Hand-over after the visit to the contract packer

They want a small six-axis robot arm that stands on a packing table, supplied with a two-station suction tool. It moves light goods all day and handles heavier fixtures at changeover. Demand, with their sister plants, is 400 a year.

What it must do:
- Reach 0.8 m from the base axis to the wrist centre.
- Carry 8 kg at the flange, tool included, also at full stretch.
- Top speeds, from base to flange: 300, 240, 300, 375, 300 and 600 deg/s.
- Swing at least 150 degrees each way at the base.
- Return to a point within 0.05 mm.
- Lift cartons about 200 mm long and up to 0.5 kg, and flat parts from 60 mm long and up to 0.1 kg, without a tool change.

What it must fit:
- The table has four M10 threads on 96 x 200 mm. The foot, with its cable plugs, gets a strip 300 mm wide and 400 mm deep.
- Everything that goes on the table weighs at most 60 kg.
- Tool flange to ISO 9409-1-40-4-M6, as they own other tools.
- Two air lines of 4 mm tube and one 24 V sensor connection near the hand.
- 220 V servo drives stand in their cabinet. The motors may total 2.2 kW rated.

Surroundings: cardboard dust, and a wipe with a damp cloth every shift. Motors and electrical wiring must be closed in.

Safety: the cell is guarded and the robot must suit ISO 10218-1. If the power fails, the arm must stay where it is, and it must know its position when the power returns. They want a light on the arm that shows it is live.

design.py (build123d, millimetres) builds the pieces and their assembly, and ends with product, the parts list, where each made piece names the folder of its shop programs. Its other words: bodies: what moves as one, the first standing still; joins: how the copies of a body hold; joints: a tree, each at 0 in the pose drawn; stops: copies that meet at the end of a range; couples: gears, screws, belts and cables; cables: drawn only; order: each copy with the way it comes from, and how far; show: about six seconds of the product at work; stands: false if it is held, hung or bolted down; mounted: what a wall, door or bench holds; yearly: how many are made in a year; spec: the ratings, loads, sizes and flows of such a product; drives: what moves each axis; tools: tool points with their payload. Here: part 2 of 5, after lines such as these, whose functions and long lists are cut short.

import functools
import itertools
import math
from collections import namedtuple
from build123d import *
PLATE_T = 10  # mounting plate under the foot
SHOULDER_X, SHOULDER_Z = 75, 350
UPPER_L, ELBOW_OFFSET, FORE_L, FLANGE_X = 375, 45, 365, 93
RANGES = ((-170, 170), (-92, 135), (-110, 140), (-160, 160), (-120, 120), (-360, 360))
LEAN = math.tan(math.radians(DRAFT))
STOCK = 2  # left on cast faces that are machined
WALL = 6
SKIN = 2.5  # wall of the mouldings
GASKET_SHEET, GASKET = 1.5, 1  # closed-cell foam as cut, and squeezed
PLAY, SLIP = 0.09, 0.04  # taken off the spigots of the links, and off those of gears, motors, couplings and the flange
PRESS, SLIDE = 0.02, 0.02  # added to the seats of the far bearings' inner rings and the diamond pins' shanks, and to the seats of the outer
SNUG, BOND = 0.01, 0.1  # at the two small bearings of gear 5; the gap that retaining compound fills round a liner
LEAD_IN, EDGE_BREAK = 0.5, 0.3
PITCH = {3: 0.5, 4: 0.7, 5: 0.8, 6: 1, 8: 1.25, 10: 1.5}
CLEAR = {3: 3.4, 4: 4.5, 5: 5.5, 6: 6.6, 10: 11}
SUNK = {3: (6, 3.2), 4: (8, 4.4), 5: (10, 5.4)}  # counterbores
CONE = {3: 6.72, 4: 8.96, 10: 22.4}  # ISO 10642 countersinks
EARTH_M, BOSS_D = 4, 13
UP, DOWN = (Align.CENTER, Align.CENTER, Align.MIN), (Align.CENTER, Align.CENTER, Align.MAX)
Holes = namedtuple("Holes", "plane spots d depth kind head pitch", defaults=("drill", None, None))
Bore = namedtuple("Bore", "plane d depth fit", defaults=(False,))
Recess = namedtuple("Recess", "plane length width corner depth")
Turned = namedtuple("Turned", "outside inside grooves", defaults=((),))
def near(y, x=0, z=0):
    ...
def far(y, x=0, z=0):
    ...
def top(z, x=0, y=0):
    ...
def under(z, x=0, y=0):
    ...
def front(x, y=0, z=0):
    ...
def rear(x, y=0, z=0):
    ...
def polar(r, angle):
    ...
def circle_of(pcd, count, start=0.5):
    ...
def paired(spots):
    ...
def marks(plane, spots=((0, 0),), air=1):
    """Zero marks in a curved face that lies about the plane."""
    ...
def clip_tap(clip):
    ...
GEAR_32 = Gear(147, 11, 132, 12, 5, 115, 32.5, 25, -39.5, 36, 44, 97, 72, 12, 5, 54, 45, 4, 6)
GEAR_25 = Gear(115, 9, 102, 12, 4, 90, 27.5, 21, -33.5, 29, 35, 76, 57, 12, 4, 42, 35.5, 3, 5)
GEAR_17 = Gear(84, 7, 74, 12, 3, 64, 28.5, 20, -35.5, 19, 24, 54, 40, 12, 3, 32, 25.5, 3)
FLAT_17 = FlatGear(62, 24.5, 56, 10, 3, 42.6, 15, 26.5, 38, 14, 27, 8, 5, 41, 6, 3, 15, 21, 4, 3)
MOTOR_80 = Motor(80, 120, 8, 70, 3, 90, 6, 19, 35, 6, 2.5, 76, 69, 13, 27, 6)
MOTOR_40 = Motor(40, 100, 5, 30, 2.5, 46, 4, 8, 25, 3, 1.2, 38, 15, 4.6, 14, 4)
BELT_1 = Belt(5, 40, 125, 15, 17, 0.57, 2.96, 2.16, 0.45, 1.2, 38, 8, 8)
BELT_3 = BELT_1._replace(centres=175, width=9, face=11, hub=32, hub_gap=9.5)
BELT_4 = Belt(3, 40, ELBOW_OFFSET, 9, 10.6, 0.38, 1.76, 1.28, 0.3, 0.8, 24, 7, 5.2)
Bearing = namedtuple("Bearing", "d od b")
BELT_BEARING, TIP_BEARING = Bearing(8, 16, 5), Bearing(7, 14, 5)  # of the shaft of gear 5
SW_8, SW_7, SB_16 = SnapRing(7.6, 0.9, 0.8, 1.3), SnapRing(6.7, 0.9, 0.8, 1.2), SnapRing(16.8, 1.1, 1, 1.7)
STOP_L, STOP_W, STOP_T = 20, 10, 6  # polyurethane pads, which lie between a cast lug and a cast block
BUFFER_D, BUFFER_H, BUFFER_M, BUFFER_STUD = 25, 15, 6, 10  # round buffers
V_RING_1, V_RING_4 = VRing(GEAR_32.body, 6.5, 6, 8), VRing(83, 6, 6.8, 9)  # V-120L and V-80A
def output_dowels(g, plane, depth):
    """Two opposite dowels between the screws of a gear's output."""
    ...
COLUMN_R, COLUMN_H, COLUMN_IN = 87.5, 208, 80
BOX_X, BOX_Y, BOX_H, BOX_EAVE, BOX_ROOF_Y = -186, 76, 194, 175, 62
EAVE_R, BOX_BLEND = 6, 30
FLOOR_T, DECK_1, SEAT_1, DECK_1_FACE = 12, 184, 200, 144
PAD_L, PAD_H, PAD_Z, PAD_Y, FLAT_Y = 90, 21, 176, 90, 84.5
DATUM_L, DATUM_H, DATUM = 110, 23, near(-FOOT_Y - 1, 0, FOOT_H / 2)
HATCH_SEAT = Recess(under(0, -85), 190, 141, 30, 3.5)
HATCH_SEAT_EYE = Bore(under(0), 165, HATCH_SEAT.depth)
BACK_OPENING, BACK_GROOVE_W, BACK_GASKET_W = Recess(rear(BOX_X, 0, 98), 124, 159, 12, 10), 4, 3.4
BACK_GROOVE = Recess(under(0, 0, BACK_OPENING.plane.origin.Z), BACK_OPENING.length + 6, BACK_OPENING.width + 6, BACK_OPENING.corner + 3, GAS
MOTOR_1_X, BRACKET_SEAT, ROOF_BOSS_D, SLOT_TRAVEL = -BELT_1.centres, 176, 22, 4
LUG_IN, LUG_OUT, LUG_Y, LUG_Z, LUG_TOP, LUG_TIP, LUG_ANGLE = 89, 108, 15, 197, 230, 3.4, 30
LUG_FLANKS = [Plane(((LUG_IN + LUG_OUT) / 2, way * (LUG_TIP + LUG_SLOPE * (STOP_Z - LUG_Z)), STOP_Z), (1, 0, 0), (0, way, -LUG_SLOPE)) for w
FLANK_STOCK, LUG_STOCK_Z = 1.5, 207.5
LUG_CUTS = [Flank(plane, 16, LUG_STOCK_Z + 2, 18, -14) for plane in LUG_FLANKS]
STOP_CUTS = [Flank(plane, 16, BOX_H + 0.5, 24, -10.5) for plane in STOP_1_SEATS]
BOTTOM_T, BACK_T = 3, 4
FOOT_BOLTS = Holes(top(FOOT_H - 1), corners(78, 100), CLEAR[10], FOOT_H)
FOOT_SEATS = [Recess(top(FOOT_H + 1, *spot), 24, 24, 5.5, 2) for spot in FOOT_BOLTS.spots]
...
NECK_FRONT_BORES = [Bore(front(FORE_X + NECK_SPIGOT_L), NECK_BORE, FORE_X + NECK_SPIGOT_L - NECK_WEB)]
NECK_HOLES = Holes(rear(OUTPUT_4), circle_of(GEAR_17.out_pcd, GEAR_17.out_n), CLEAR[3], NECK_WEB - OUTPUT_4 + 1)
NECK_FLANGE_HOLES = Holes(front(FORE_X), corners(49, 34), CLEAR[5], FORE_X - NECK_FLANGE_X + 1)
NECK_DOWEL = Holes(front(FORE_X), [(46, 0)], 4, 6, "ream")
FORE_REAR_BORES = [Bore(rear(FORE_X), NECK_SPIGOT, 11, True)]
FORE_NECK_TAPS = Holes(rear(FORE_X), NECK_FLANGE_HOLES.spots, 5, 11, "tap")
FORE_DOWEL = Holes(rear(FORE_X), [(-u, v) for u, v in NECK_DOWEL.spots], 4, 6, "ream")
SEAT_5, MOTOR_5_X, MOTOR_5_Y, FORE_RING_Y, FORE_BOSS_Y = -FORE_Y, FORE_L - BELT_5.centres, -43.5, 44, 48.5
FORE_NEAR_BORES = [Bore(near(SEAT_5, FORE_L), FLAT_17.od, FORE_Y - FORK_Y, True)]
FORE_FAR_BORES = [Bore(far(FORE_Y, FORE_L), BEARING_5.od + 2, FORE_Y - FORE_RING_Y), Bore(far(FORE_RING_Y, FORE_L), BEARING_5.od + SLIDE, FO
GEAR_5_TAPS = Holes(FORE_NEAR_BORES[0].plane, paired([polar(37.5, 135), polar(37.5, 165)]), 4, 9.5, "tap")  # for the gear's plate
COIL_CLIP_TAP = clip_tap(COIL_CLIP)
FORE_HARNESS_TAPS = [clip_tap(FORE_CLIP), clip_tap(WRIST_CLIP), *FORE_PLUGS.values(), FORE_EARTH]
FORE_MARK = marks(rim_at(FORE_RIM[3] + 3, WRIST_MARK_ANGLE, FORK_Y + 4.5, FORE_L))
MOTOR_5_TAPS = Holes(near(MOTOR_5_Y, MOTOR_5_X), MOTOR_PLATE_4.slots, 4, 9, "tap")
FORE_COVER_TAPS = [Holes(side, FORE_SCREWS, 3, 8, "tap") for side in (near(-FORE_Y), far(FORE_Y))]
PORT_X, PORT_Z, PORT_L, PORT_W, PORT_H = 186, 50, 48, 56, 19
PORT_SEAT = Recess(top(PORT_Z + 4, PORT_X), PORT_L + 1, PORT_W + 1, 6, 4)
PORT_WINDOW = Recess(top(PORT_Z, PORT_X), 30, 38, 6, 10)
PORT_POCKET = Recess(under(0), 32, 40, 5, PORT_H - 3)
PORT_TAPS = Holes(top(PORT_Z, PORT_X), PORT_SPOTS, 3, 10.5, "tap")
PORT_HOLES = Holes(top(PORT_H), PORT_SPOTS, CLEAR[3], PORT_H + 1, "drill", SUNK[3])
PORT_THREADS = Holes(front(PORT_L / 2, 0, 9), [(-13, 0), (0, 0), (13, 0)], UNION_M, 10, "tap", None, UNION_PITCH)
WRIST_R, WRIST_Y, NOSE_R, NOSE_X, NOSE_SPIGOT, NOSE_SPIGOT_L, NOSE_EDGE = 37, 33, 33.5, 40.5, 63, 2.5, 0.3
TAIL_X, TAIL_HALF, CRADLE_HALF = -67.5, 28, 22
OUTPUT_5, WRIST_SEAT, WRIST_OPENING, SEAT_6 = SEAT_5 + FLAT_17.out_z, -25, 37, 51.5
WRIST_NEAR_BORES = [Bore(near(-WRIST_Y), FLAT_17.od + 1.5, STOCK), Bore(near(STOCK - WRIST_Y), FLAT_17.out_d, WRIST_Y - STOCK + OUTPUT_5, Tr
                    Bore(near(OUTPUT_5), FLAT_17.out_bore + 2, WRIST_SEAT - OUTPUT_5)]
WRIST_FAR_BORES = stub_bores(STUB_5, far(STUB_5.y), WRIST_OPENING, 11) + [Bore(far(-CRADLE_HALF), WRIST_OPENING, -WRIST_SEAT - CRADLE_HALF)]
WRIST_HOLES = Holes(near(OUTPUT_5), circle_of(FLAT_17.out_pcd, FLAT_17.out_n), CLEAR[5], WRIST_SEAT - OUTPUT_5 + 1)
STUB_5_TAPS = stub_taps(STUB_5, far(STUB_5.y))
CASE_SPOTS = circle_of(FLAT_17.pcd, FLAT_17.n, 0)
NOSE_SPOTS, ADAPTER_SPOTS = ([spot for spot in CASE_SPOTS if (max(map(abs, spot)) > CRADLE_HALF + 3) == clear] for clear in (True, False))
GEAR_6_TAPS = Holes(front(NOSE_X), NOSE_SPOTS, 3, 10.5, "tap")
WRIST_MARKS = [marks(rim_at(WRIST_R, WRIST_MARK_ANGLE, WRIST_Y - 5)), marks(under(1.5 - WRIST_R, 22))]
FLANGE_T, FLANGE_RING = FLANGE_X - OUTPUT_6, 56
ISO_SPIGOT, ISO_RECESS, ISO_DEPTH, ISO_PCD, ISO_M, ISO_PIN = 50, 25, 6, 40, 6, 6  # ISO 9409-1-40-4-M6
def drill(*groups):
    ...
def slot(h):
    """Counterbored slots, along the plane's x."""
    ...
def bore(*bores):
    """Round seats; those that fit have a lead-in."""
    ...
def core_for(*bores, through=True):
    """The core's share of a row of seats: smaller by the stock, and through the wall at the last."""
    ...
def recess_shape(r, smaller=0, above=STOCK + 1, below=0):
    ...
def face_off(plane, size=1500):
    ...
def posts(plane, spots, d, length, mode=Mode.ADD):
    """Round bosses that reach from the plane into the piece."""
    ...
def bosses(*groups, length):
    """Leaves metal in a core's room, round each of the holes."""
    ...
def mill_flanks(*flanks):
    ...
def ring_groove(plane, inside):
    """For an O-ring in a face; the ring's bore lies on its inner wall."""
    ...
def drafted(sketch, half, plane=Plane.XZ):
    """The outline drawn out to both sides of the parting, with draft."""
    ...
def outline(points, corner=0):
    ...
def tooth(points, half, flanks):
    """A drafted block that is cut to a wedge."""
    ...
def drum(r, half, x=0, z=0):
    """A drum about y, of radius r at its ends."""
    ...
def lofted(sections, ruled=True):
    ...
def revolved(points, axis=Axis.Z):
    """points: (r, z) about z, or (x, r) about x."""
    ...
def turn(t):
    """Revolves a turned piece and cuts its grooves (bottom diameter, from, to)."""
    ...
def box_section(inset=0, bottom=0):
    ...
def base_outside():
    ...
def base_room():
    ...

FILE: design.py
def foot_slot():
    with BuildSketch(FOOT_DOWEL.plane) as shape:
        with Locations(FOOT_PINS[1]):
            SlotOverall(FOOT_SLOT_L, FOOT_DOWEL.d, rotation=90)
    return shape.sketch


def make_base():
    with BuildPart() as base:
        add(base_outside())
        add(base_room(), mode=Mode.SUBTRACT)
        for plane in (under(0), top(COLUMN_H), rear(BOX_X), DATUM):
            face_off(plane)
        with Locations(near(-PAD_Y, 0, PAD_Z)):
            Box(PAD_L + 10, PAD_H + 10, 5, align=UP, mode=Mode.SUBTRACT)
        for recess in (HATCH_SEAT, *FOOT_SEATS):
            add(recess_shape(recess), mode=Mode.SUBTRACT)
        posts(top(BRACKET_SEAT, MOTOR_1_X), ROOF_SLOTS.spots, ROOF_BOSS_D + 1, STOCK + 1, Mode.SUBTRACT)
        posts(top(DECK_1 + STOCK), [(0, 0)], DECK_1_FACE, 4, Mode.SUBTRACT)
        bore(HATCH_SEAT_EYE, *BASE_BORES)
        slot(ROOF_SLOTS)
        extrude(foot_slot(), amount=-FOOT_DOWEL.depth, mode=Mode.SUBTRACT)
        mill_flanks(*STOP_CUTS)
        drill(FOOT_BOLTS, FOOT_DOWEL, HATCH_TAPS, BACK_TAPS, PAD_TAPS, PAD_MARK, COLUMN_MARK, clip_tap(BASE_CLIP), BASE_PLUGS, BASE_EARTH, GEAR_1_HOLES, KEEPER_1_HOLES)
    return base.part


def make_mounting_plate():
    with BuildPart() as plate:
        with BuildSketch():
            RectangleRounded(2 * PLATE_X, 2 * PLATE_Y, 8)
        extrude(amount=PLATE_T)
        drill(PLATE_TAPS, PLATE_DOWELS, PLATE_HOLES)
    return plate.part


def make_bottom_plate():
    with BuildPart() as plate:
        with BuildSketch():
            with Locations((HATCH_SEAT.plane.origin.X, 0)):
                RectangleRounded(HATCH_SEAT.length - 1, HATCH_SEAT.width - 1, HATCH_SEAT.corner)
            Circle(HATCH_SEAT_EYE.d / 2 - 0.5)
        extrude(amount=BOTTOM_T)
        drill(BOTTOM_HOLES)
    return plate.part


def make_nut_ring():
    with BuildPart() as ring:
        with BuildSketch():
            Circle(GEAR_32.od / 2)
            Circle(GEAR_32.body / 2 + 0.5, mode=Mode.SUBTRACT)
        extrude(amount=NUT_RING_T)
        drill(NUT_RING_TAPS)
    return ring.part


def back_outline(inset=0.5):
    return outline([p for p in box_section(inset, inset + 2.5) if p[0]], EAVE_R - inset)


def back_frame(width):
    """A band along the groove's middle line."""
    g = BACK_GROOVE
    with BuildSketch(g.plane) as band:
        RectangleRounded(g.length + width, g.width + width, g.corner + width / 2)
        RectangleRounded(g.length - width, g.width - width, g.corner - width / 2, mode=Mode.SUBTRACT)
    return band.sketch


def make_connector_plate():
    with BuildPart() as plate:
        with BuildSketch():
            add(back_outline())
            for s in SOCKETS.values():
                with Locations(s.at):
                    Circle(s.shell / 2 + 0.25, mode=Mode.SUBTRACT)
        extrude(amount=BACK_T)
        extrude(back_frame(BACK_GROOVE_W), amount=-BACK_GROOVE.depth, mode=Mode.SUBTRACT)
        drill(BACK_HOLES, SOCKET_TAPS, BOARD_TAPS, AIR_HOLES, EARTH_STUDS)
    return plate.part


def make_connector_gasket():
    with BuildPart() as gasket:
        extrude(back_frame(BACK_GASKET_W), amount=-GASKET_SHEET)
    return gasket.part


def make_encoder_board():
    with BuildPart() as board:
        with BuildSketch():
            Rectangle(BOARD_L, BOARD_W)
            with Locations(*BOARD_SPOTS):
                Circle(1.6, mode=Mode.SUBTRACT)
            with Locations(*CELL_PEGS):
                Circle(1.3, mode=Mode.SUBTRACT)
        extrude(amount=BOARD_T)
    return board.part


# ================================================================ turret
def between_cheeks(half, shelf):
    """Above the shelf the turret is as wide as the drum."""
    for way in (1, -1):
        extrude(front(-150) * outline([(way * half, shelf + 2), (way * 95, shelf - 2), (way * 95, 450), (way * half, 450)]), amount=350, mode=Mode.SUBTRACT)


@functools.cache
def turret_outside():
    with BuildPart() as body:
        add(drafted(outline([(-30, 250), (110, 250), (110, SHOULDER_Z), (15, SHOULDER_Z + 45), (-12, HUMP_Z + 10), (-30, HUMP_Z - 2)]), DRUM_Y + 5))
        Cylinder(TURRET_R - 0.5, 2 * (SHOULDER_Z + 100), mode=Mode.INTERSECT)
        add(revolved([(0, TURRET_Z - 6), (TURRET_R, TURRET_Z - 6), (TURRET_R, SHELF_Z + 1), (HUMP_R, HUMP_Z), (0, HUMP_Z + HUMP_RISE)]))
        add(drum(DRUM_R - 5 * LEAN, DRUM_Y + 5, SHOULDER_X, SHOULDER_Z))
        between_cheeks(DRUM_Y, SHELF_Z)
        extrude(front(-100) * outline([(0, TURRET_Z - 3), (100, TURRET_Z - 3 + 100 * LEAN), (100, 190), (-100, 190), (-100, TURRET_Z - 3 + 100 * LEAN)]), amount=200,
                mode=Mode.SUBTRACT)
        # stop lug of axis 1
        add(tooth([(TURRET_R - 4, TURRET_Z + 1), (LUG_IN, TURRET_Z + 1), (LUG_IN, LUG_Z - STOCK), (LUG_OUT, LUG_Z - STOCK), (LUG_OUT, LUG_TOP - 15),
                   (LUG_OUT - 12, LUG_TOP - 4), (TURRET_R - 4, LUG_TOP + 1)], LUG_Y, LUG_FLANKS))
        add(tooth([(LUG_IN, LUG_Z - STOCK), (LUG_OUT, LUG_Z - STOCK), (LUG_OUT, LUG_STOCK_Z), (LUG_IN, LUG_STOCK_Z)], LUG_Y, [p.offset(FLANK_STOCK) for p in LUG_FLANKS]))
    return body.part


@functools.cache
def turret_room():
    inner, ledge = DRUM_Y - 9, TURRET_SEAT + TURRET_LEDGE
    with BuildPart() as room:
        extrude(near(inner) * outline([(-20, 250), (100, 250), (100, SHOULDER_Z), (17, SHOULDER_Z + 30), (-5, HUMP_Z + 6), (-20, HUMP_Z - 6)]), amount=2 * inner)
        Cylinder(COLUMN_IN - 0.5, 2 * (SHOULDER_Z + 100), mode=Mode.INTERSECT)
        add(revolved([(0, TURRET_Z), (TURRET_EYE / 2, TURRET_Z), (TURRET_EYE / 2, ledge), (COLUMN_IN - 4, ledge), (COLUMN_IN, ledge + 4), (COLUMN_IN, SHELF_Z - 1),
                      (HUMP_R - 4, HUMP_Z - 6), (0, HUMP_Z + 1)]))
        with Locations(near(0, SHOULDER_X, SHOULDER_Z)):
            Cylinder(DRUM_R - 7, 2 * DRUM_Y)
        between_cheeks(inner - 0.5, SHELF_Z - 8)
        with Locations(near(DECK_2, SHOULDER_X, SHOULDER_Z)):  # deck of gear 2
            Cylinder(DRUM_R + 2, 60, align=UP, mode=Mode.SUBTRACT)
        core_for(*DRUM_NEAR_BORES)
        core_for(*DRUM_FAR_BORES[1:])
        core_for(TURRET_BORE, through=False)
    return room.part


def make_turret():
    with BuildPart() as turret:
        add(turret_outside())
        add(turret_room(), mode=Mode.SUBTRACT)
        posts(top(TURRET_Z), [(0, 0)], 2 * TURRET_R + 3, 6, Mode.SUBTRACT)
        face_off(under(LUG_Z))
        mill_flanks(*LUG_CUTS)
        bore(TURRET_BORE, *DRUM_NEAR_BORES, *DRUM_FAR_BORES)
        drill(TURRET_TAPS, GEAR_2_TAPS, STUB_2_TAPS, LUG_MARK, DRUM_MARK)
    return turret.part


# ================================================================ upper arm
def arm_outline(sizes=ARM_RIM, grow=0):
    shoulder, elbow, low, high = (v + grow for v in sizes)
    with BuildSketch() as shape:
        Circle(shoulder)
        with Locations(Location((UPPER_L, 0), 180)):
            Circle(elbow)
        Polygon((0, -low), (UPPER_L, -high), (UPPER_L, high), (0, low), align=None)
        fillet([v for v in shape.vertices() if abs(v.Y) > 1], ARM_BLEND - grow)
    return shape.sketch


def shoulder_gap(grow=0):
    with BuildSketch() as gap:
        Polygon((-120, -120), (SHOULDER_GAP[0][0], -120), *SHOULDER_GAP[1:-1], (SHOULDER_GAP[-1][0], 120), (-120, 120), align=None)
        fillet([v for v in gap.vertices() if -60 < v.Y < 60], 12)
        if grow:
            offset(amount=grow)
    return gap.sketch


def elbow_gap(grow=0):
    with BuildSketch() as gap:
        with Locations(Location((UPPER_L, 0), ELBOW_GAP_MORE - RANGES[2][0] - 90)):
            Circle(ELBOW_GAP_R + grow)
            Rectangle(2 * (ELBOW_GAP_R + grow), 130, align=(Align.CENTER, Align.MIN))
    return gap.sketch


def flank_height(x, y=0):
    return ARM_RIM[2] - FLANK * x + (ARM_Y - abs(y)) * LEAN


@functools.cache
def arm_outside():
    start, end = TIE_PAD
    with BuildPart() as body:
        add(drafted(arm_outline(grow=ARM_Y * LEAN), ARM_Y + STOCK))
        add(drafted(outline([(start, 0), (end, 0), *[(x, flank_height(x) + TIE_PAD_H) for x in (end, start)]]), TIE_PAD_Y))
    return body.part


@functools.cache
def arm_gaps():
    """The two forks, with the seats of the buffers."""
    with BuildPart() as gaps:
        extrude(near(0) * shoulder_gap(), amount=CHEEK_Y, both=True)
        extrude(near(0) * elbow_gap(), amount=CHEEK_Y, both=True)
        for seat, room in zip(BUFFER_SEATS, BUFFER_ROOMS):
            posts(seat.offset(BUFFER_H), [(0, 0)], room, BUFFER_H)
            posts(seat, [(0, 0)], BUFFER_BOSS_D, BUFFER_H, Mode.SUBTRACT)
        with Locations(*STOP_3_SEATS):
            Box(STOP_L + 1, STOP_W, STOP_BLOCK_T, align=DOWN, mode=Mode.SUBTRACT)
    return gaps.part


def arm_pocket(side):
    """The room under a cover, with what stands in it."""
    plane, way = (near, -1) if side == "near" else (far, 1)
    with BuildPart() as pocket:
        extrude(plane(way * POCKET_Y) * arm_outline(grow=-WALL), amount=ARM_Y - POCKET_Y + 25)
        posts(plane(way * (ARM_Y + 30)), ARM_SCREWS, ARM_LUG_D, 70, Mode.SUBTRACT)
        with Locations(*[plane(way * (POCKET_Y + 6), x) for x in ARM_RIBS]):
            Box(5, 160, 10, align=DOWN, mode=Mode.SUBTRACT)
        if side == "near":
            posts(near(HUB_Y - STOCK), [(0, 0)], HUB_FLANGE, 15, Mode.SUBTRACT)
            posts(near(SEAT_3 + GEAR_25.ft - STOCK, UPPER_L), [(0, 0)], GEAR_25.od, 10, Mode.SUBTRACT)
            posts(MOTOR_3_TAPS.plane.offset(STOCK), MOTOR_3_TAPS.spots, ARM_LUG_D, 25, Mode.SUBTRACT)
        else:
            posts(far(ARM_RING_Y), [(0, 0)], 2 * ARM_RIM[0] - 6, 25, Mode.SUBTRACT)
            posts(far(ARM_RING_Y, UPPER_L), [(0, 0)], LINER_3.od + 12, 25, Mode.SUBTRACT)
            bosses(ARM_CLIP_TAPS, ARM_PLUGS, ARM_EARTH, length=15)
    return pocket.part


@functools.cache
def arm_room():
    box, gaps = arm_outline(grow=-WALL + 1), [shoulder_gap(WALL), elbow_gap(WALL)]
    with BuildPart() as room:
        with BuildSketch(near(0)):
            add(box)
            add(gaps, mode=Mode.SUBTRACT)
            fillet([v for v in vertices() if abs(v.Y) > 50], 4)
        extrude(amount=CHEEK_Y, both=True)
        for seat, d in zip(BUFFER_SEATS, BUFFER_ROOMS):
            posts(seat.offset(BUFFER_H), [(0, 0)], d + 2 * WALL, BUFFER_H + WALL, Mode.SUBTRACT)
            posts(seat, [(0, 0)], BUFFER_M + 10, BUFFER_STUD + 8, Mode.SUBTRACT)
        add(arm_pocket("near"))
        add(arm_pocket("far"))
        for window in ARM_WINDOWS:
            add(recess_shape(window, above=POCKET_Y - CHEEK_Y + 1))
        for seat in ARM_NEAR_BORES[1::2]:
            posts(seat.plane.offset(STOCK + 1), [(0, 0)], seat.d - 2 * STOCK, seat.depth + STOCK + 2)
        for eye in ARM_FAR_BORES[1::2]:
            posts(far(ARM_RING_Y + 1), [(eye.plane.origin.X, 0)], eye.d - 2 * STOCK, ARM_RING_Y - CHEEK_Y + 2)
    return room.part


def make_upper_arm():
    with BuildPart() as arm:
        add(arm_outside())
        add(arm_gaps(), mode=Mode.SUBTRACT)
        add(arm_room(), mode=Mode.SUBTRACT)
        face_off(near(-ARM_Y))
        face_off(far(ARM_Y))
        bore(*ARM_NEAR_BORES, *ARM_FAR_BORES)
        posts(MOTOR_3_TAPS.plane.offset(STOCK + 1), MOTOR_3_TAPS.spots, BOSS_D + 1, STOCK + 1, Mode.SUBTRACT)
        drill(HUB_TAPS, GEAR_3_TAPS, MOTOR_3_TAPS, ARM_CLIP_TAPS, ARM_PLUGS, ARM_EARTH, *ARM_COVER_TAPS, *BUFFER_TAPS, *TOOLING_HOLES, *ARM_MARKS)
    return arm.part


# ================================================================ covers
COVER_SEAT, COVER_WELL, COVER_BLEND = 3, 7, 7
# Each screw of the covers and the cap clamps a flanged brass sleeve against the casting; the sleeve's length sets the gasket's squeeze
LIMITER_D, LIMITER_FLANGE, LIMITER_T, LIMITER_L, LIMITER_HOLE = 5, 6.5, 0.5, COVER_SEAT + GASKET, 4.95
# A cover is gated under its rim at a screw's boss. There the gasket's hole opens to the edge, clear of the gate's mark, and it seals behind the screw;
# the same notch opposite lets it lie either way up
ARM_GATE, FORE_GATE, GATE_W, GATE_NOTCH = (0, -ARM_RIM[0]), (FORE_SCREWS[2][0], -FORE_COVER_RIM[2]), 4, 5.5


def cover_body(shape, rim, crown, edge, high, wall=0):
    """A low rim, a bevel and a flat crown; with a wall, the room inside."""
    return lofted([top(-1 if wall else 0) * shape(rim, -wall), top(edge - 0.4 * wall) * shape(rim, -wall - 0.2), top(high - wall) * shape(crown, -0.4 * wall)])


def blended(body):
    """Rounds the edge of a cover's crown."""
    with BuildPart() as cover:
        add(body)
        rims = [edge for face in cover.faces() if face.normal_at().Z > 0.98 for edge in face.edges()]
        fillet([edge for edge in rims if rims.count(edge) == 1], COVER_BLEND)
    return cover.part


def cover_forms(outside, room, screws, lug_d):
    """The skin with its screw wells, and the room with its bosses."""
    with BuildPart() as skin:
        add(blended(outside))
        with Locations(*[(x, y, COVER_SEAT) for x, y in screws]):
            Cone(COVER_WELL / 2, COVER_WELL / 2 + 0.5, 25, align=UP, mode=Mode.SUBTRACT)
        posts(top(COVER_SEAT), screws, LIMITER_HOLE, COVER_SEAT, Mode.SUBTRACT)
    with BuildPart() as inside:
        add(blended(room))
        with Locations(*[(x, y, -2) for x, y in screws]):
            Cone(lug_d / 2, lug_d / 2 + 0.5, 25, align=UP, mode=Mode.SUBTRACT)
    return skin.part, inside.part


@functools.cache
def arm_cover_forms():
    bodies = []
    for wall in (0, SKIN):
        high, (a, b, c, d) = ARM_COVER_H - wall, ARM_DIP_X
        with BuildPart() as body:
            add(cover_body(arm_outline, ARM_RIM, ARM_CROWN, ARM_COVER_RIM, ARM_COVER_H, wall))
            extrude(near(0) * outline([(a - (b - a), high + ARM_COVER_DIP), (b, high - ARM_COVER_DIP), (c, high - ARM_COVER_DIP), (d + (d - c), high + ARM_COVER_DIP)]),
                    amount=100, both=True, mode=Mode.SUBTRACT)
        bodies.append(body.part)
    return cover_forms(*bodies, ARM_SCREWS, LUG_D - 0.4)


def make_upper_arm_cover():
    skin, room = arm_cover_forms()
    with BuildPart() as cover:
        add(skin)
        add(room, mode=Mode.SUBTRACT)
    return cover.part


def cover_gasket(shape, rim, width, screws, lug_d, gate):
    outer, inner = shape(rim, -0.3), shape(rim, -width)
    with BuildPart() as gasket:
        with BuildSketch():
            add(outer)
            add(inner, mode=Mode.SUBTRACT)
            with Locations(*screws):
                Circle(lug_d / 2)
            add(outer, mode=Mode.INTERSECT)
            with Locations(*screws):
                Circle(LIMITER_D / 2, mode=Mode.SUBTRACT)
            with Locations(*paired([gate])):
                Rectangle(LIMITER_D, 2 * GATE_NOTCH, mode=Mode.SUBTRACT)
        extrude(amount=GASKET_SHEET)
    return gasket.part


def make_upper_arm_gasket():
    return cover_gasket(arm_outline, ARM_RIM, WALL, ARM_SCREWS, 9.6, ARM_GATE)


@functools.cache
def forearm_cover_forms():
    bodies = [cover_body(forearm_outline, FORE_COVER_RIM, FORE_CROWN, FORE_COVER_EDGE, FORE_COVER_H, wall) for wall in (0, SKIN)]
    return cover_forms(*bodies, FORE_SCREWS, LUG_D - 0.4)


def make_forearm_cover():
    skin, room = forearm_cover_forms()
    with BuildPart() as cover:
        add(skin)
        add(room, mode=Mode.SUBTRACT)
    return cover.part

def make_forearm_gasket():
    return cover_gasket(forearm_outline, FORE_COVER_RIM, 4.5, FORE_SCREWS, 9.6, FORE_GATE)


# ================================================================ elbow
def elbow_section(x, half, bottom, high, top_r, bottom_r):
    """A rounded box whose top and bottom are crowned for draft."""
    crown = half * LEAN * 1.2
    with BuildSketch(front(x)) as section:
        Polygon((half, bottom + crown), (half, high - crown), (0, high), (-half, high - crown), (-half, bottom + crown), (0, bottom), align=None)
        fillet([v for v in vertices() if abs(v.X) > 1 and v.Y > (high + bottom) / 2], top_r)
        fillet([v for v in vertices() if abs(v.X) > half - 0.01 and v.Y < bottom + crown + 0.01], bottom_r)
    return section.sketch


def mark_lug(start, end, bottom, high):
    return drafted(outline([(start, bottom), (end, bottom), (end, high), (start, high)]), MARK_LUG_W / 2)


@functools.cache
def elbow_body():
    """The housing as the pattern draws it, with the whole drum."""
    with BuildPart() as body:
        add(lofted([elbow_section(*row) for row in ELBOW_ROWS], ruled=False))
        add(drum(EAR_R, DRUM_Y))
        with Locations(front(ELBOW_ROWS[-1][0] - 1, 0, ELBOW_OFFSET)):
            Cylinder(BARREL_R, ELBOW_FRONT + STOCK + 2 - ELBOW_ROWS[-1][0], align=UP)
        add(mark_lug(MARK_LUG_X, ELBOW_FRONT + STOCK + 2, ELBOW_OFFSET, FACE_Z + STOCK))
        draft = (CHEEK_Y - STOP_W / 2) * LEAN
        rib = outline([(EAR_R - 8, -draft), (STOP_RIB_R + draft, -draft), (STOP_RIB_R + draft, STOP_RIB_T), (EAR_R - 8, 2 * STOP_RIB_T)])
        add(drafted(Rot(0, 0, STOP_RIB) * rib, DRUM_Y))
        add(drafted(outline([(-100, -100), (ELBOW_FRONT + 2.5, -100), (ELBOW_FRONT + 2.5, 150), (-100, 150)]), 80), mode=Mode.INTERSECT)
    return body.part


@functools.cache
def elbow_outside():
    with BuildPart() as body:
        add(elbow_body())
        posts(FACE_TAPS.plane.offset(STOCK), FACE_BOSSES, FACE_BOSS_D, 22)
        with BuildSketch(top(FACE_Z + STOCK)):  # pad of plate and lamp
            with Locations((FACE_X, 0)):
                RectangleRounded(ELBOW_PAD_L, ELBOW_PAD_W, 6)
            with Locations((LAMP_X + LAMP_BOSS_D / 2, 0)):
                SlotCenterToCenter(LAMP_BOSS_D, LAMP_BOSS_D)
        extrude(amount=-14)
    return body.part


@functools.cache
def elbow_room():
    with BuildPart() as room:
        with Locations(rear(ELBOW_REAR, 0, 20)):  # the cap stands between the ears
            Box(2 * EAR_IN, 200, 75, align=UP)
        with Locations(rear(ELBOW_REAR + 1, 0, CAP_ROWS[0][2])):  # relief for the cap's gate mark
            Box(12, 7, 2, align=UP)
        for plane in (near(-EAR_IN - 1), far(EAR_IN + 1)):
            posts(plane, [(0, 0)], 2 * CAP_HUB_R, EAR_IN + 1 + EAR_SEAT + STOCK, Mode.SUBTRACT)
        add(lofted([elbow_section(*row) for row in ELBOW_ROOM_ROWS], ruled=False))
        posts(CAP_TAPS.plane, CAP_TAPS.spots, 13, 14, Mode.SUBTRACT)
        with Locations(*[front(LEDGE_X - STOCK, way * 42) for way in (1, -1)]):
            Box(34, 30, 14, align=UP, mode=Mode.SUBTRACT)
        for plane in (ELBOW_CLIP.plane, ELBOW_PLUGS.plane):
            with BuildSketch(plane):
                with Locations((0, -5)):
                    SlotCenterToCenter(10, BOSS_D, rotation=90)
            extrude(amount=-SHELF_T, mode=Mode.SUBTRACT)
        posts(near(EAR_SEAT + STOCK), [(0, 0)], EAR_SEAT_D - 1, 11)
        core_for(ELBOW_NEAR_BORES[1]._replace(depth=ELBOW_NEAR_BORES[1].depth + STOCK))
        core_for(ELBOW_FAR_BORES[1]._replace(depth=ELBOW_FAR_BORES[1].depth + 6))
        core_for(*ELBOW_FRONT_BORES)
    return room.part


def make_elbow_housing():
    with BuildPart() as elbow:
        add(elbow_outside())
        add(elbow_room(), mode=Mode.SUBTRACT)
        face_off(front(ELBOW_FRONT))
        face_off(top(FACE_Z))
        bore(*ELBOW_NEAR_BORES, *ELBOW_FAR_BORES, *ELBOW_FRONT_BORES)
        posts(near(EAR_SEAT), [(0, 0)], EAR_SEAT_D - 2, 4, Mode.SUBTRACT)
        posts(DECK_4_FACE.plane, [(0, 0)], DECK_4_FACE.d, DECK_4_FACE.depth, Mode.SUBTRACT)
        with Locations(rear(LEDGE_X)):
            Box(MOTOR_PLATE_4.width + 4, 32, STOCK + 1, align=UP, mode=Mode.SUBTRACT)
        add(recess_shape(ELBOW_WINDOW), mode=Mode.SUBTRACT)
        drill(EAR_HOLES, EAR_DOWELS, STUB_3_TAPS, GEAR_4_HOLES, KEEPER_4_HOLES, MOTOR_4_TAPS, CAP_TAPS, FACE_TAPS, ELBOW_PLATE_TAPS, LAMP_TAP, ELBOW_EARTH, EAR_MARK,
              BARREL_MARK, clip_tap(ELBOW_CLIP), ELBOW_PLUGS)
    return elbow.part


def cap_corners(depth, grow, corner):
    """Scallops at the cap's corners, for its screws."""
    with BuildPart() as scallops:
        for u, v in CAP_TAPS.spots:
            reach = 20 - SCALLOP_R
            with BuildSketch(CAP_TAPS.plane.offset(depth)):
                with Locations((u + math.copysign(reach, u), v + math.copysign(reach, v))):
                    RectangleRounded(40 + 2 * grow, 40 + 2 * grow, corner)
            extrude(amount=80, taper=-1.5)
        fillet(scallops.edges().group_by(Axis.X)[-1], SCALLOP_BLEND)
    return scallops.part


@functools.cache
def elbow_cap_forms():
    with BuildPart() as skin:
        add(lofted([elbow_section(*row) for row in CAP_ROWS]))
        add(cap_corners(CAP_SEAT, 0, SCALLOP_R), mode=Mode.SUBTRACT)
        posts(CAP_TAPS.plane.offset(CAP_SEAT), CAP_TAPS.spots, LIMITER_HOLE, CAP_SEAT, Mode.SUBTRACT)
    backs, (knee_x, _, _, knee_z, _, _) = cap_corners(-3, SKIN - 0.2, SCALLOP_BACK_R), CAP_ROOM_ROWS[1]
    with BuildPart() as room:
        add(lofted([elbow_section(*row) for row in CAP_ROOM_ROWS]))
        add(backs, mode=Mode.SUBTRACT)
        fillet([edge for edge in room.edges() if abs(edge.center().X - knee_x) < 0.01 and edge.center().Z > knee_z - 1], KNEE_BLEND)
        fillet([edge for edge in room.edges() if edge.geom_type != GeomType.LINE and edge.center().X < ELBOW_REAR and backs.distance_to(edge @ 0.5) < 0.01], SKIN / 2)
        add(lofted([elbow_section(*row) for row in CAP_END_ROWS], ruled=False))
        with Locations(near(0)):  # notches for the hubs of the ears
            Cylinder(CAP_HUB_R + CAP_SEAL_GAP, 2 * EAR_IN + 4)
    return skin.part, room.part


def make_elbow_cap():
    skin, room = elbow_cap_forms()
    with BuildPart() as cap:
        add(skin)
        add(room, mode=Mode.SUBTRACT)
    return cap.part


def make_elbow_plate():
    with BuildPart() as plate:
        with BuildSketch():
            RectangleRounded(ELBOW_PLATE_L, ELBOW_PLATE_W, 2)
            with Locations(*[(0, v) for _, v in ELBOW_PLATE_SPOTS[1:3]]):
                SlotCenterToCenter(2 * ELBOW_PLATE_SPOTS[0][0], 8)
            with Locations(*ELBOW_PLATE_SPOTS):
                Circle(CLEAR[3] / 2, mode=Mode.SUBTRACT)
        extrude(amount=ELBOW_PLATE_T)
    return plate.part


# ================================================================ neck and forearm
@functools.cache
def neck_outside():
    start, rim, end, half = NECK_X - 4, NECK_X + NECK_RIM, FORE_X + NECK_SPIGOT_L + 4, FORE_RIM[1]
    with BuildPart() as body:
        add(drafted(outline([(NECK_FLANGE_X - 2.8, -half - 1), (FORE_X + 2.8, -half - 1), (FORE_X + 2.8, half + 1), (NECK_FLANGE_X - 2.8, half + 1)]), FORE_Y))
        fillet([e for e in body.edges() if abs(e.center().Y) > FORE_Y - 0.1 and abs(e.center().Z) > half - 1], 7)
        with BuildSketch(Plane.XZ):
            with BuildLine():
                Polyline((NECK_FLANGE_X + 1, NECK_R), (NECK_FLANGE_X + 1, NECK_SPIGOT / 2 + STOCK), (end, NECK_SPIGOT / 2 + STOCK), (end, 0), (start, 0),
                         (start, BARREL_R), (rim, BARREL_R))
                Spline((rim, BARREL_R), (rim + 9, NECK_R + 2), (rim + 17, NECK_R - 1), (NECK_FLANGE_X + 1, NECK_R))
            make_face()
        revolve(axis=Axis.X)
        add(mark_lug(start, rim, 0, FACE_Z - ELBOW_OFFSET))
        add(drafted(outline([(start + 1.5, -80), (end - 1.5, -80), (end - 1.5, 80), (start + 1.5, 80)]), 70), mode=Mode.INTERSECT)
    return body.part


@functools.cache
def neck_room():
    with BuildPart() as room:
        core_for(NECK_FRONT_BORES[0], through=False)
        core_for(NECK_REAR_BORES[2]._replace(depth=NECK_REAR_BORES[2].depth + STOCK))
    return room.part


NECK_HEAD_SEAT = 105  # the flange's back is machined outside this diameter


def make_neck():
    with BuildPart() as neck:
        add(neck_outside())
        add(neck_room(), mode=Mode.SUBTRACT)
        face_off(rear(NECK_X))
        face_off(front(FORE_X + NECK_SPIGOT_L))
        spigot = (NECK_SPIGOT - PLAY) / 2
        add(revolved([(FORE_X, spigot), (FORE_X + NECK_SPIGOT_L - LEAD_IN, spigot), (FORE_X + NECK_SPIGOT_L, spigot - LEAD_IN), (FORE_X + NECK_SPIGOT_L, 90),
                      (FORE_X, 90)], Axis.X), mode=Mode.SUBTRACT)
        add(revolved([(NECK_FLANGE_X - 4, NECK_HEAD_SEAT / 2), (NECK_FLANGE_X, NECK_HEAD_SEAT / 2), (NECK_FLANGE_X, 90), (NECK_FLANGE_X - 4, 90)], Axis.X),
            mode=Mode.SUBTRACT)
        bore(*NECK_REAR_BORES, *NECK_FRONT_BORES)
        with BuildSketch(rear(NECK_X)):
            Circle(SEAL_GROOVE_D / 2)
            Circle(V_RING_4.shaft / 2, mode=Mode.SUBTRACT)
        extrude(amount=-SEAL_GROOVE_DEPTH, mode=Mode.SUBTRACT)
        with BuildSketch(rear(NECK_X)):
            with BuildLine(mode=Mode.PRIVATE) as sweep:
                CenterArc((0, 0), PIN_R, 90 - PIN_SWEEP, 2 * PIN_SWEEP)
            SlotArc(sweep.edge(), PIN_GROOVE)
        extrude(amount=-PIN_GROOVE_DEPTH, dir=(-1, 0, 0), mode=Mode.SUBTRACT)
        drill(NECK_HOLES, SLEEVE_4_TAPS, NECK_FLANGE_HOLES, NECK_DOWEL, NECK_MARK)
    return neck.part


def forearm_outline(sizes=FORE_RIM, grow=0, corner=5):
    start, root, belly, end = sizes[0] - grow, *(v + grow for v in sizes[1:])
    tip = polar(end, 81)
    with BuildSketch() as shape:
        with BuildLine():
            for way in (1, -1):
                Line((start, way * root), (FORE_BELLY_X, way * belly))
                TangentArc((FORE_BELLY_X, way * belly), (FORE_L + tip[0], way * tip[1]), tangent=(FORE_BELLY_X - start, way * (belly - root)))
            ThreePointArc((FORE_L + tip[0], tip[1]), (FORE_L + end, 0), (FORE_L + tip[0], -tip[1]))
            Line((start, root), (start, -root))
        make_face()
        if corner:
            fillet(shape.vertices().group_by(Axis.X)[0], corner + min(grow, 0) * 0.6)
    return Sketch([f if f.normal_at().Z > 0 else -f for f in shape.faces()])


@functools.cache
def forearm_outside():
    with BuildPart() as body:
        for side, way in ((near, -1), (far, 1)):
            add(lofted([side(way * y) * forearm_outline((FORE_X - 2.6 + y * LEAN + bulge, *FORE_RIM[1:]), bulge, 0) for y, bulge in FORE_BULGE], ruled=False))
    return body.part


@functools.cache
def forearm_gap():
    with BuildPart() as gap:
        with BuildSketch():
            with Locations((FORK_X, 0)):
                RectangleRounded(160, 2 * FORK_Y, 9, align=(Align.MIN, Align.CENTER))
        extrude(amount=70, both=True)
        for plane in (near(-FORK_Y, FORE_L), far(FORK_Y, FORE_L)):
            posts(plane, [(0, 0)], FORK_PAD_D, STOCK, Mode.SUBTRACT)
    return gap.part


@functools.cache
def forearm_room():
    inside = forearm_outline((FORE_X + 6, *FORE_RIM[1:]), -5, 8)
    with BuildPart() as room:
        for side, way in ((near, -1), (far, 1)):
            extrude(side(way * FORE_POCKET_Y) * inside, amount=FORE_Y - FORE_POCKET_Y + 20)
        with BuildSketch(near(FORE_POCKET_Y + 1)):
            add(inside)
            with Locations((FORK_X - 5, 0)):
                Rectangle(200, 200, align=(Align.MIN, Align.CENTER), mode=Mode.SUBTRACT)
        extrude(amount=2 * FORE_POCKET_Y - 4)
        add(recess_shape(Recess(near(-FORE_POCKET_Y, MOTOR_5_X - 20), 96, 48, 6, 6), above=1))
        for side, way in ((near, -1), (far, 1)):
            posts(side(way * (FORE_Y + 30)), FORE_SCREWS, FORE_LUG_D + 1, 30 + FORE_Y - FORE_POCKET_Y + 1, Mode.SUBTRACT)
        posts(FORE_NECK_TAPS.plane, FORE_NECK_TAPS.spots, 12, 17, Mode.SUBTRACT)
        posts(MOTOR_5_TAPS.plane.offset(STOCK), MOTOR_5_TAPS.spots, 12, 16, Mode.SUBTRACT)
        posts(near(-FORE_Y - 30, FORE_L), [(0, 0)], 2 * FORE_RIM[3] - 6, 30 + FORE_Y - FORK_Y, Mode.SUBTRACT)
        posts(GEAR_5_TAPS.plane.offset(30), GEAR_5_TAPS.spots, FORE_LUG_D + 1, 30 + FORE_Y - FORK_Y, Mode.SUBTRACT)
        bosses(*FORE_HARNESS_TAPS, length=FORE_BOSS_Y - FORK_Y)
        posts(far(FORE_RING_Y, FORE_L), [(0, 0)], 2 * FORE_RIM[3] - 6, 14, Mode.SUBTRACT)
        with Locations(under(PORT_Z - 9, PORT_X)):  # deck of the port block
            Box(PORT_L + 4, 70, 10, align=DOWN, mode=Mode.SUBTRACT)
        for seat in (*FORE_NEAR_BORES, FORE_FAR_BORES[1]):
            posts(seat.plane.offset(STOCK + 1), [(0, 0)], seat.d - 2 * STOCK, seat.depth + 2 * STOCK + 2)
        core_for(*FORE_REAR_BORES)
    return room.part


def make_forearm():
    with BuildPart() as forearm:
        add(forearm_outside())
        add(forearm_gap(), mode=Mode.SUBTRACT)
        add(forearm_room(), mode=Mode.SUBTRACT)
        for plane in (near(-FORE_Y), far(FORE_Y), rear(FORE_X)):
            face_off(plane)
        bore(*FORE_NEAR_BORES, *FORE_FAR_BORES, *FORE_REAR_BORES)
        posts(far(FORK_Y, FORE_L), [(0, 0)], FORK_FACE_D, 2 * FORK_Y, Mode.SUBTRACT)
        posts(MOTOR_5_TAPS.plane.offset(STOCK + 1), MOTOR_5_TAPS.spots, 14, STOCK + 1, Mode.SUBTRACT)
        add(recess_shape(PORT_SEAT), mode=Mode.SUBTRACT)
        add(recess_shape(PORT_WINDOW), mode=Mode.SUBTRACT)
        drill(FORE_NECK_TAPS, FORE_DOWEL, GEAR_5_TAPS, MOTOR_5_TAPS, PORT_TAPS, FORE_MARK, *FORE_HARNESS_TAPS, *FORE_COVER_TAPS)
    return forearm.part


PORT_CORNER, PORT_EDGE = 6, 3


def make_port_block():
    with BuildPart() as block:
        with BuildSketch():
            RectangleRounded(PORT_L, PORT_W, PORT_CORNER)
        extrude(amount=PORT_H)
        chamfer(block.edges().group_by(Axis.Z)[-1], PORT_EDGE)
        add(recess_shape(PORT_POCKET), mode=Mode.SUBTRACT)
        drill(PORT_HOLES, PORT_THREADS)
    return block.part


# ================================================================ wrist
@functools.cache
def wrist_outside():
    with BuildPart() as body:
        add(drafted(outline([(TAIL_X, -TAIL_HALF), (0, -TAIL_HALF), (0, TAIL_HALF), (TAIL_X, TAIL_HALF)], 10), TAIL_HALF))
        fillet([e for e in body.edges() if abs(e.center().Y) > TAIL_HALF - 0.1], 5)
        add(revolved([(0, 0), (0, WRIST_R - 1.5), (24, WRIST_R - 1.5), (NOSE_X - 5, NOSE_R), (NOSE_X + 4, NOSE_R), (NOSE_X + 4, 0)], Axis.X))
        add(drum(WRIST_R, WRIST_Y + 4))
        add(drafted(outline([(-80, -60), (NOSE_X + 2.2, -60), (NOSE_X + 2.2, 60), (-80, 60)]), WRIST_Y + STOCK), mode=Mode.INTERSECT)
    return body.part


@functools.cache
def wrist_room():
    with BuildPart() as room:
        with BuildSketch(front(TAIL_X + WALL)):
            RectangleRounded(2 * CRADLE_HALF, 2 * CRADLE_HALF, 6)
        extrude(amount=NOSE_X - TAIL_X + 25)
        with BuildSketch(front(-12, CRADLE_HALF - 1)):  # way for the motor's leads
            RectangleRounded(8, MOTOR_40.lead_w + 4, 2)
        extrude(amount=NOSE_X + 40)
        core_for(WRIST_NEAR_BORES[2]._replace(depth=-CRADLE_HALF - OUTPUT_5))
        core_for(WRIST_FAR_BORES[1])
    return room.part


def make_wrist_body():
    with BuildPart() as wrist:
        add(wrist_outside())
        add(wrist_room(), mode=Mode.SUBTRACT)
        for plane in (front(NOSE_X), near(-WRIST_Y), far(WRIST_Y)):
            face_off(plane)
        spigot, shoulder = (NOSE_SPIGOT - PLAY) / 2, NOSE_X - NOSE_SPIGOT_L - NOSE_EDGE
        add(revolved([(shoulder, spigot), (NOSE_X - NOSE_EDGE, spigot), (NOSE_X, spigot - NOSE_EDGE), (NOSE_X, 45), (shoulder, 45)], Axis.X), mode=Mode.SUBTRACT)
        bore(*WRIST_NEAR_BORES, *WRIST_FAR_BORES)
        drill(WRIST_HOLES, STUB_5_TAPS, GEAR_6_TAPS, *WRIST_MARKS)
    return wrist.part


# ================================================================ turned pieces of the joints
def output_holes(g, plane, depth):
    return Holes(plane, circle_of(g.out_pcd, g.out_n), CLEAR[g.out_m], depth)


def motor_taps(m, plane, depth, turn=0):
    return Holes(plane, circle_of(m.pcd, 4, 0.5 + turn / 90), m.m, depth, "tap")


def cord_groove(d, z):
    return d - 2 * CORD_DEPTH, z - CORD_GROOVE / 2, z + CORD_GROOVE / 2


def ring_seat(ring, z):
    """The groove of a shaft's snap ring, from z on."""
    return ring.groove, z, z + ring.width


def input_spots(g):
    return circle_of(g.in_pcd, g.in_n)


TURRET_PLATE = Turned([(GEAR_32.out_d + 7, -3, -TURRET_PLATE_RIM), (TURRET_PLATE_D - PLAY, -TURRET_PLATE_RIM, TURRET_PLATE_T)],
                      [(GEAR_32.out_d, -3, 0), (SLEEVE_1.pilot, 0, TURRET_PLATE_T)])
TURRET_PLATE_HOLES = [output_holes(GEAR_32, top(TURRET_PLATE_T), TURRET_PLATE_T + 1), output_dowels(GEAR_32, top(TURRET_PLATE_T), TURRET_PLATE_T + 1),
                      Holes(top(TURRET_PLATE_T), TURRET_TAPS.spots, CLEAR[4], TURRET_PLATE_T + 2),
                      Holes(top(TURRET_PLATE_T), circle_of(SLEEVE_1.pcd, 3, 0), 3, 6.5, "tap")]

HUB_FACE = SEAT_2 - GEAR_32.out_z - HUB_Y
HUB = Turned([(HUB_FLANGE, -HUB_T, 0), (HUB_D - PLAY, 0, HUB_FACE + 3)],
             [(86, -HUB_T, HUB_FACE - HUB_WEB), (48, HUB_FACE - HUB_WEB, HUB_FACE), (GEAR_32.out_d, HUB_FACE, HUB_FACE + 3)], [cord_groove(HUB_D, 8)])
HUB_HOLES = [Holes(under(-HUB_T), HUB_TAPS.spots, CLEAR[5], HUB_T + 1), output_holes(GEAR_32, under(HUB_FACE - HUB_WEB), HUB_WEB + 1),
             output_dowels(GEAR_32, under(HUB_FACE - HUB_WEB), HUB_WEB + 1)]

ADAPTER_2 = Turned([(ADAPTER_2_D - PLAY, -ADAPTER_2_L, -ADAPTER_2_T), (GEAR_32.od, -ADAPTER_2_T, 0)],
                   [(MOTOR_80.spigot, -ADAPTER_2_L, -34), (GEAR_32.body, -34, 0)], [cord_groove(ADAPTER_2_D, -13)])
ADAPTER_2_HOLES = [Holes(under(-ADAPTER_2_T), circle_of(GEAR_32.pcd, GEAR_32.n), CLEAR[5], ADAPTER_2_T + 1), motor_taps(MOTOR_80, under(-ADAPTER_2_L), 16, -MOTOR_2_TURN)]

# Gear 6 has no input bearing: a set screw holds its coupling on the motor's shaft, and is reached through a plugged hole in the adapter.
# An O-ring in each face of the adapter and the motor's shaft seal shut the gear's grease in; the motor's threads are blind
CASE_O_RING, MOTOR_O_RING = 45, 33
ADAPTER_6_L, ADAPTER_6_D, ADAPTER_6_SKIRT, SET_SCREW_Z = SEAT_6 - NOSE_X, 66, 2, -4
ADAPTER_6 = Turned([(ADAPTER_6_D, -ADAPTER_6_L - NOSE_SPIGOT_L, ADAPTER_6_SKIRT)],
                   [(NOSE_SPIGOT, -ADAPTER_6_L - NOSE_SPIGOT_L, -ADAPTER_6_L), (MOTOR_40.spigot, -ADAPTER_6_L, 0), (FLAT_17.od, 0, ADAPTER_6_SKIRT)])
ACCESS_HOLE = Holes(far(ADAPTER_6_D / 2, 0, SET_SCREW_Z), [(0, 0)], 3, (ADAPTER_6_D - MOTOR_40.spigot) / 2 + 1, "tap")
ADAPTER_6_HOLES = [Holes(top(0), NOSE_SPOTS, CLEAR[3], ADAPTER_6_L + 1), Holes(top(0), ADAPTER_SPOTS, 3, ADAPTER_6_L + 1, "tap"),
                   motor_taps(MOTOR_40, under(-ADAPTER_6_L), 6), ACCESS_HOLE]
ADAPTER_6_GROOVES = [(top(0), CASE_O_RING), (under(-ADAPTER_6_L), MOTOR_O_RING)]

SEAL_RING = Turned([(2 * BARREL_R, 0, RING_L)], [(GEAR_17.body, 0, RING_L)])
PIN_HOLE = Holes(top(RING_L), [(0, PIN_R)], PIN_D, RING_L + 1, "ream")
SEAL_RING_HOLES = [Holes(top(RING_L), circle_of(GEAR_17.pcd, GEAR_17.n), 3, RING_L + 1, "tap"), PIN_HOLE]

# The heads of the flange's own screws lie below the floor of the centring recess
FLANGE_PILOT, FLANGE_BACK, FLANGE_FLOOR = 1.5, 6, FLANGE_T - ISO_DEPTH
TOOL_FLANGE = Turned([(ISO_SPIGOT - 1, -FLANGE_PILOT, FLANGE_PILOT), (FLANGE_RING, FLANGE_PILOT, FLANGE_BACK), (ISO_SPIGOT - SLIP / 2, FLANGE_BACK, FLANGE_T)],
                     [(FLAT_17.out_d, -FLANGE_PILOT, 0), (FLAT_17.out_bore, 0, FLANGE_FLOOR), (ISO_RECESS, FLANGE_FLOOR, FLANGE_T)])
ISO_PIN_AT = (0, -ISO_PCD / 2)
TOOL_FLANGE_HOLES = [Holes(top(FLANGE_T), circle_of(FLAT_17.out_pcd, FLAT_17.out_n)[::2], CLEAR[5], FLANGE_T + 1, "drill", (9, ISO_DEPTH + SUNK[5][1])),
                     Holes(top(FLANGE_T), circle_of(ISO_PCD, 4), ISO_M, 10, "tap"), Holes(top(FLANGE_T), [ISO_PIN_AT], ISO_PIN, 6, "ream")]
FLANGE_MARK = marks(near(-FLANGE_RING / 2, 0, (FLANGE_PILOT + FLANGE_BACK) / 2), air=0)

Coupling = namedtuple("Coupling", "gear motor flange t length keyway")
COUPLING_2, COUPLING_6 = Coupling(GEAR_32, MOTOR_80, 58, 4, 26, 12.3), Coupling(FLAT_17, MOTOR_40, 29, 10, 10, 5.4)
COUPLING_6_TAP = Holes(far(COUPLING_6.flange / 2, 0, SET_SCREW_Z - FLAT_17.in_z), [(0, 0)], 3, (COUPLING_6.flange - MOTOR_40.shaft) / 2 + 1, "tap")

# gear, belt, length below and above the gear's input end, web, recess for the screw heads
GearPulley = namedtuple("GearPulley", "gear belt below above web recess")
PULLEY_1, PULLEY_3, PULLEY_4 = GearPulley(GEAR_32, BELT_1, 13.5, 4.5, 8, 54), GearPulley(GEAR_25, BELT_3, 5.5, 5.5, 4, 42), GearPulley(GEAR_17, BELT_4, 9.5, 1.5, 6, 32)

# The shaft of gear 5 carries the wave generator, and takes the belt's pull in two bearings: one in the gear's plate, one in its output. The first holds it
# both ways: each of its rings lies between a shoulder and a snap ring. A shaft seal and an O-ring in the plate shut the gear's grease in
PLATE_5_T, PLATE_5_D, PLATE_5_EAR, PLATE_5_EAR_ANGLE, PLATE_5_PILOT = 6, 64, 43, 121, 1.5
SHAFT_SEAL = Bearing(10, 14, 3)
BELT_BEARING_Z = -SHAFT_SEAL.b - BELT_BEARING.b
BOSS_5_D, BOSS_5_END = 22, BELT_BEARING_Z - SB_16.width - 1
SHAFT_5_END, SHAFT_5_FLANGE, SHAFT_5_SHOULDER, SHAFT_5_FLAT, TIP_Z = -15.6, 29, 0.5, 3.5, 19.5
PULLEY_5_FACE, PULLEY_5_WEB = -PLATE_5_T - 0.5, 5

PLATE_5_BORES = [Bore(top(PLATE_5_PILOT), SHAFT_5_FLANGE + 3, PLATE_5_PILOT), Bore(top(0), SHAFT_SEAL.od, SHAFT_SEAL.b, True),
                 Bore(under(BOSS_5_END), BELT_BEARING.od - SNUG, -SHAFT_SEAL.b - BOSS_5_END)]
PLATE_5_GROOVE = Bore(top(BELT_BEARING_Z), SB_16.groove, SB_16.width)
PLATE_5_HOLES = [Holes(under(-PLATE_5_T), CASE_SPOTS, CLEAR[3], PLATE_5_T + 1, "sink", (CONE[3], 0)), Holes(under(-PLATE_5_T), GEAR_5_TAPS.spots, CLEAR[4], PLATE_5_T + 1)]
WAVE_END, TIP_RING_Z = FLAT_17.in_z + FLAT_17.wave_t, TIP_Z + TIP_BEARING.b + 0.3
SHAFT_5_TIP = TIP_RING_Z + SW_7.width + 1.3
SHAFT_5 = Turned([(BELT_BEARING.d - SNUG, SHAFT_5_END, -SHAFT_SEAL.b), (SHAFT_SEAL.d, -SHAFT_SEAL.b, SHAFT_5_SHOULDER), (SHAFT_5_FLANGE, SHAFT_5_SHOULDER, FLAT_17.in_z),
                  (FLAT_17.bore - SLIP, FLAT_17.in_z, WAVE_END), (TIP_BEARING.d + 1.5, WAVE_END, TIP_Z), (TIP_BEARING.d - SNUG, TIP_Z, SHAFT_5_TIP)],
                 [(0, SHAFT_5_END, SHAFT_5_TIP)], [ring_seat(SW_8, BELT_BEARING_Z - SW_8.width), ring_seat(SW_7, TIP_RING_Z)])
SHAFT_5_HOLES = Holes(under(SHAFT_5_SHOULDER), input_spots(FLAT_17), CLEAR[3], FLAT_17.in_z, "sink", (CONE[3], 0))
SHAFT_5_SEAT = far(SHAFT_5_FLAT, 0, SHAFT_5_END + PULLEY_5_WEB / 2)  # of the pulley's set screw


def turned_piece(t, holes=()):
    with BuildPart() as piece:
        turn(t)
        drill(*holes)
    return piece.part


def make_turret_plate():
    return turned_piece(TURRET_PLATE, TURRET_PLATE_HOLES)


def make_shoulder_hub():
    return turned_piece(HUB, HUB_HOLES)


def make_motor_2_adapter():
    return turned_piece(ADAPTER_2, ADAPTER_2_HOLES)


def make_motor_6_adapter():
    with BuildPart() as adapter:
        turn(ADAPTER_6)
        for plane, inside in ADAPTER_6_GROOVES:
            ring_groove(plane, inside)
        drill(*ADAPTER_6_HOLES)
    return adapter.part


def liner_shape(liner):
    return Turned([(liner.od, 0, liner.length)], [(liner.bearing.od + SLIDE, 0, liner.length)])


def make_bearing_2_liner():
    return turned_piece(liner_shape(LINER_2))


def make_bearing_3_liner():
    return turned_piece(liner_shape(LINER_3))


def make_seal_ring():
    return turned_piece(SEAL_RING, SEAL_RING_HOLES)


def make_tool_flange():
    return turned_piece(TOOL_FLANGE, [*TOOL_FLANGE_HOLES, FLANGE_MARK])


def sleeve_shape(s):
    pilot, collar = s.seat - 5, s.seat + SLEEVE_T
    return Turned([(s.tube, -s.below, pilot), (s.pilot - 0.15, pilot, s.seat), (s.flange, s.seat, collar), (s.collar, collar, collar + COLLAR_H)],
                  [(s.bore, -s.below, collar + COLLAR_H)])


def sleeve_holes(s):
    return Holes(top(s.seat + SLEEVE_T), circle_of(s.pcd, 3, 0), CLEAR[3], SLEEVE_T + 1)


def make_cable_sleeve_1():
    return turned_piece(sleeve_shape(SLEEVE_1), [sleeve_holes(SLEEVE_1)])


def make_cable_sleeve_4():
    return turned_piece(sleeve_shape(SLEEVE_4), [sleeve_holes(SLEEVE_4)])


def stub_shape(s):
    d, end, seat = s.bearing.d, stub_length(s), s.gap + RAMP
    return Turned([(d - STUB_RELIEF, 0, seat), (d + PRESS, seat, end - s.t), (s.flange, end - s.t, end)], [(s.bore, 0, end)], [ring_seat(s.ring, s.gap - s.ring.width)])


def stub_holes(s):
    """For its screws, and for a puller."""
    face = top(stub_length(s))
    return [Holes(face, circle_of(s.pcd, s.n), CLEAR[s.m], stub_length(s) + 1), Holes(face, circle_of(s.pcd, s.n, s.n // 4)[::s.n // 2], s.m, 2.5 * s.m, "tap")]


STUB_TIE_Z = stub_length(STUB_2) - STUB_2.t / 2
STUB_TIE_HOLES = [Holes(Plane(Rot(0, 0, tie.angle) * front(STUB_2.flange / 2, 0, STUB_TIE_Z).location), [(tie.half, 0), (-tie.half, 0)], 4.5, 18)
                  for tie in (STUB_TIE, LEAD_TIE)]


def make_shoulder_stub():
    return turned_piece(stub_shape(STUB_2), [*stub_holes(STUB_2), TURRET_EARTH, STUB_2_POST, *STUB_TIE_HOLES])


def make_elbow_stub():
    return turned_piece(stub_shape(STUB_3), stub_holes(STUB_3))


def make_wrist_stub():
    return turned_piece(stub_shape(STUB_5), [*stub_holes(STUB_5), COIL_CLIP_TAP])


def coupling_shape(c):
    return Turned([(c.flange, -c.t, 0), (c.gear.bore - SLIP, 0, c.length)], [(c.motor.shaft, -c.t, c.length)])


def coupling_holes(c):
    return Holes(under(-c.t), input_spots(c.gear), CLEAR[c.gear.in_m], c.t + 1, "sink", (CONE[c.gear.in_m], 0))


def keyway(m, reach):
    Box(reach, m.key, 200, align=(Align.MIN, Align.CENTER, Align.CENTER), mode=Mode.SUBTRACT)


def coupling(c, *holes):
    with BuildPart() as piece:
        turn(coupling_shape(c))
        drill(coupling_holes(c), *holes)
        keyway(c.motor, c.keyway)
    return piece.part


def make_coupling_2():
    return coupling(COUPLING_2)


def make_coupling_6():
    return coupling(COUPLING_6, COUPLING_6_TAP)


def gear_5_plate_outline():
    with BuildSketch() as shape:
        Circle(PLATE_5_EAR)
        Polygon((0, 0), polar(100, PLATE_5_EAR_ANGLE), (-100, 0), polar(100, -PLATE_5_EAR_ANGLE), align=None, mode=Mode.INTERSECT)
        Circle(PLATE_5_D / 2)
        fillet([v for v in shape.vertices() if abs(v.Y) > 1], 4.5)
    return shape.sketch


def make_gear_5_plate():
    with BuildPart() as plate:
        extrude(gear_5_plate_outline(), amount=-PLATE_5_T)
        Cylinder((FLAT_17.cup - SLIP) / 2, PLATE_5_PILOT, align=UP)
        chamfer(plate.edges().sort_by(Axis.Z)[-1], LEAD_IN)
        posts(under(BOSS_5_END), [(0, 0)], BOSS_5_D, -PLATE_5_T - BOSS_5_END)
        chamfer(plate.edges().sort_by(Axis.Z)[0], LEAD_IN)
        bore(*PLATE_5_BORES)
        posts(PLATE_5_GROOVE.plane, [(0, 0)], PLATE_5_GROOVE.d, PLATE_5_GROOVE.depth, Mode.SUBTRACT)
        ring_groove(top(0), CASE_O_RING)
        drill(*PLATE_5_HOLES)
    return plate.part


def make_gear_5_shaft():
    with BuildPart() as shaft:
        turn(SHAFT_5)
        drill(SHAFT_5_HOLES)
        with Locations(SHAFT_5_SEAT):
            Box(BELT_BEARING.d, PULLEY_5_WEB, 1, align=UP, mode=Mode.SUBTRACT)
    return shaft.part


def motor_plate_taps(p):
    return motor_taps(p.motor, top(p.t), p.t + 2 * PITCH[p.motor.m])
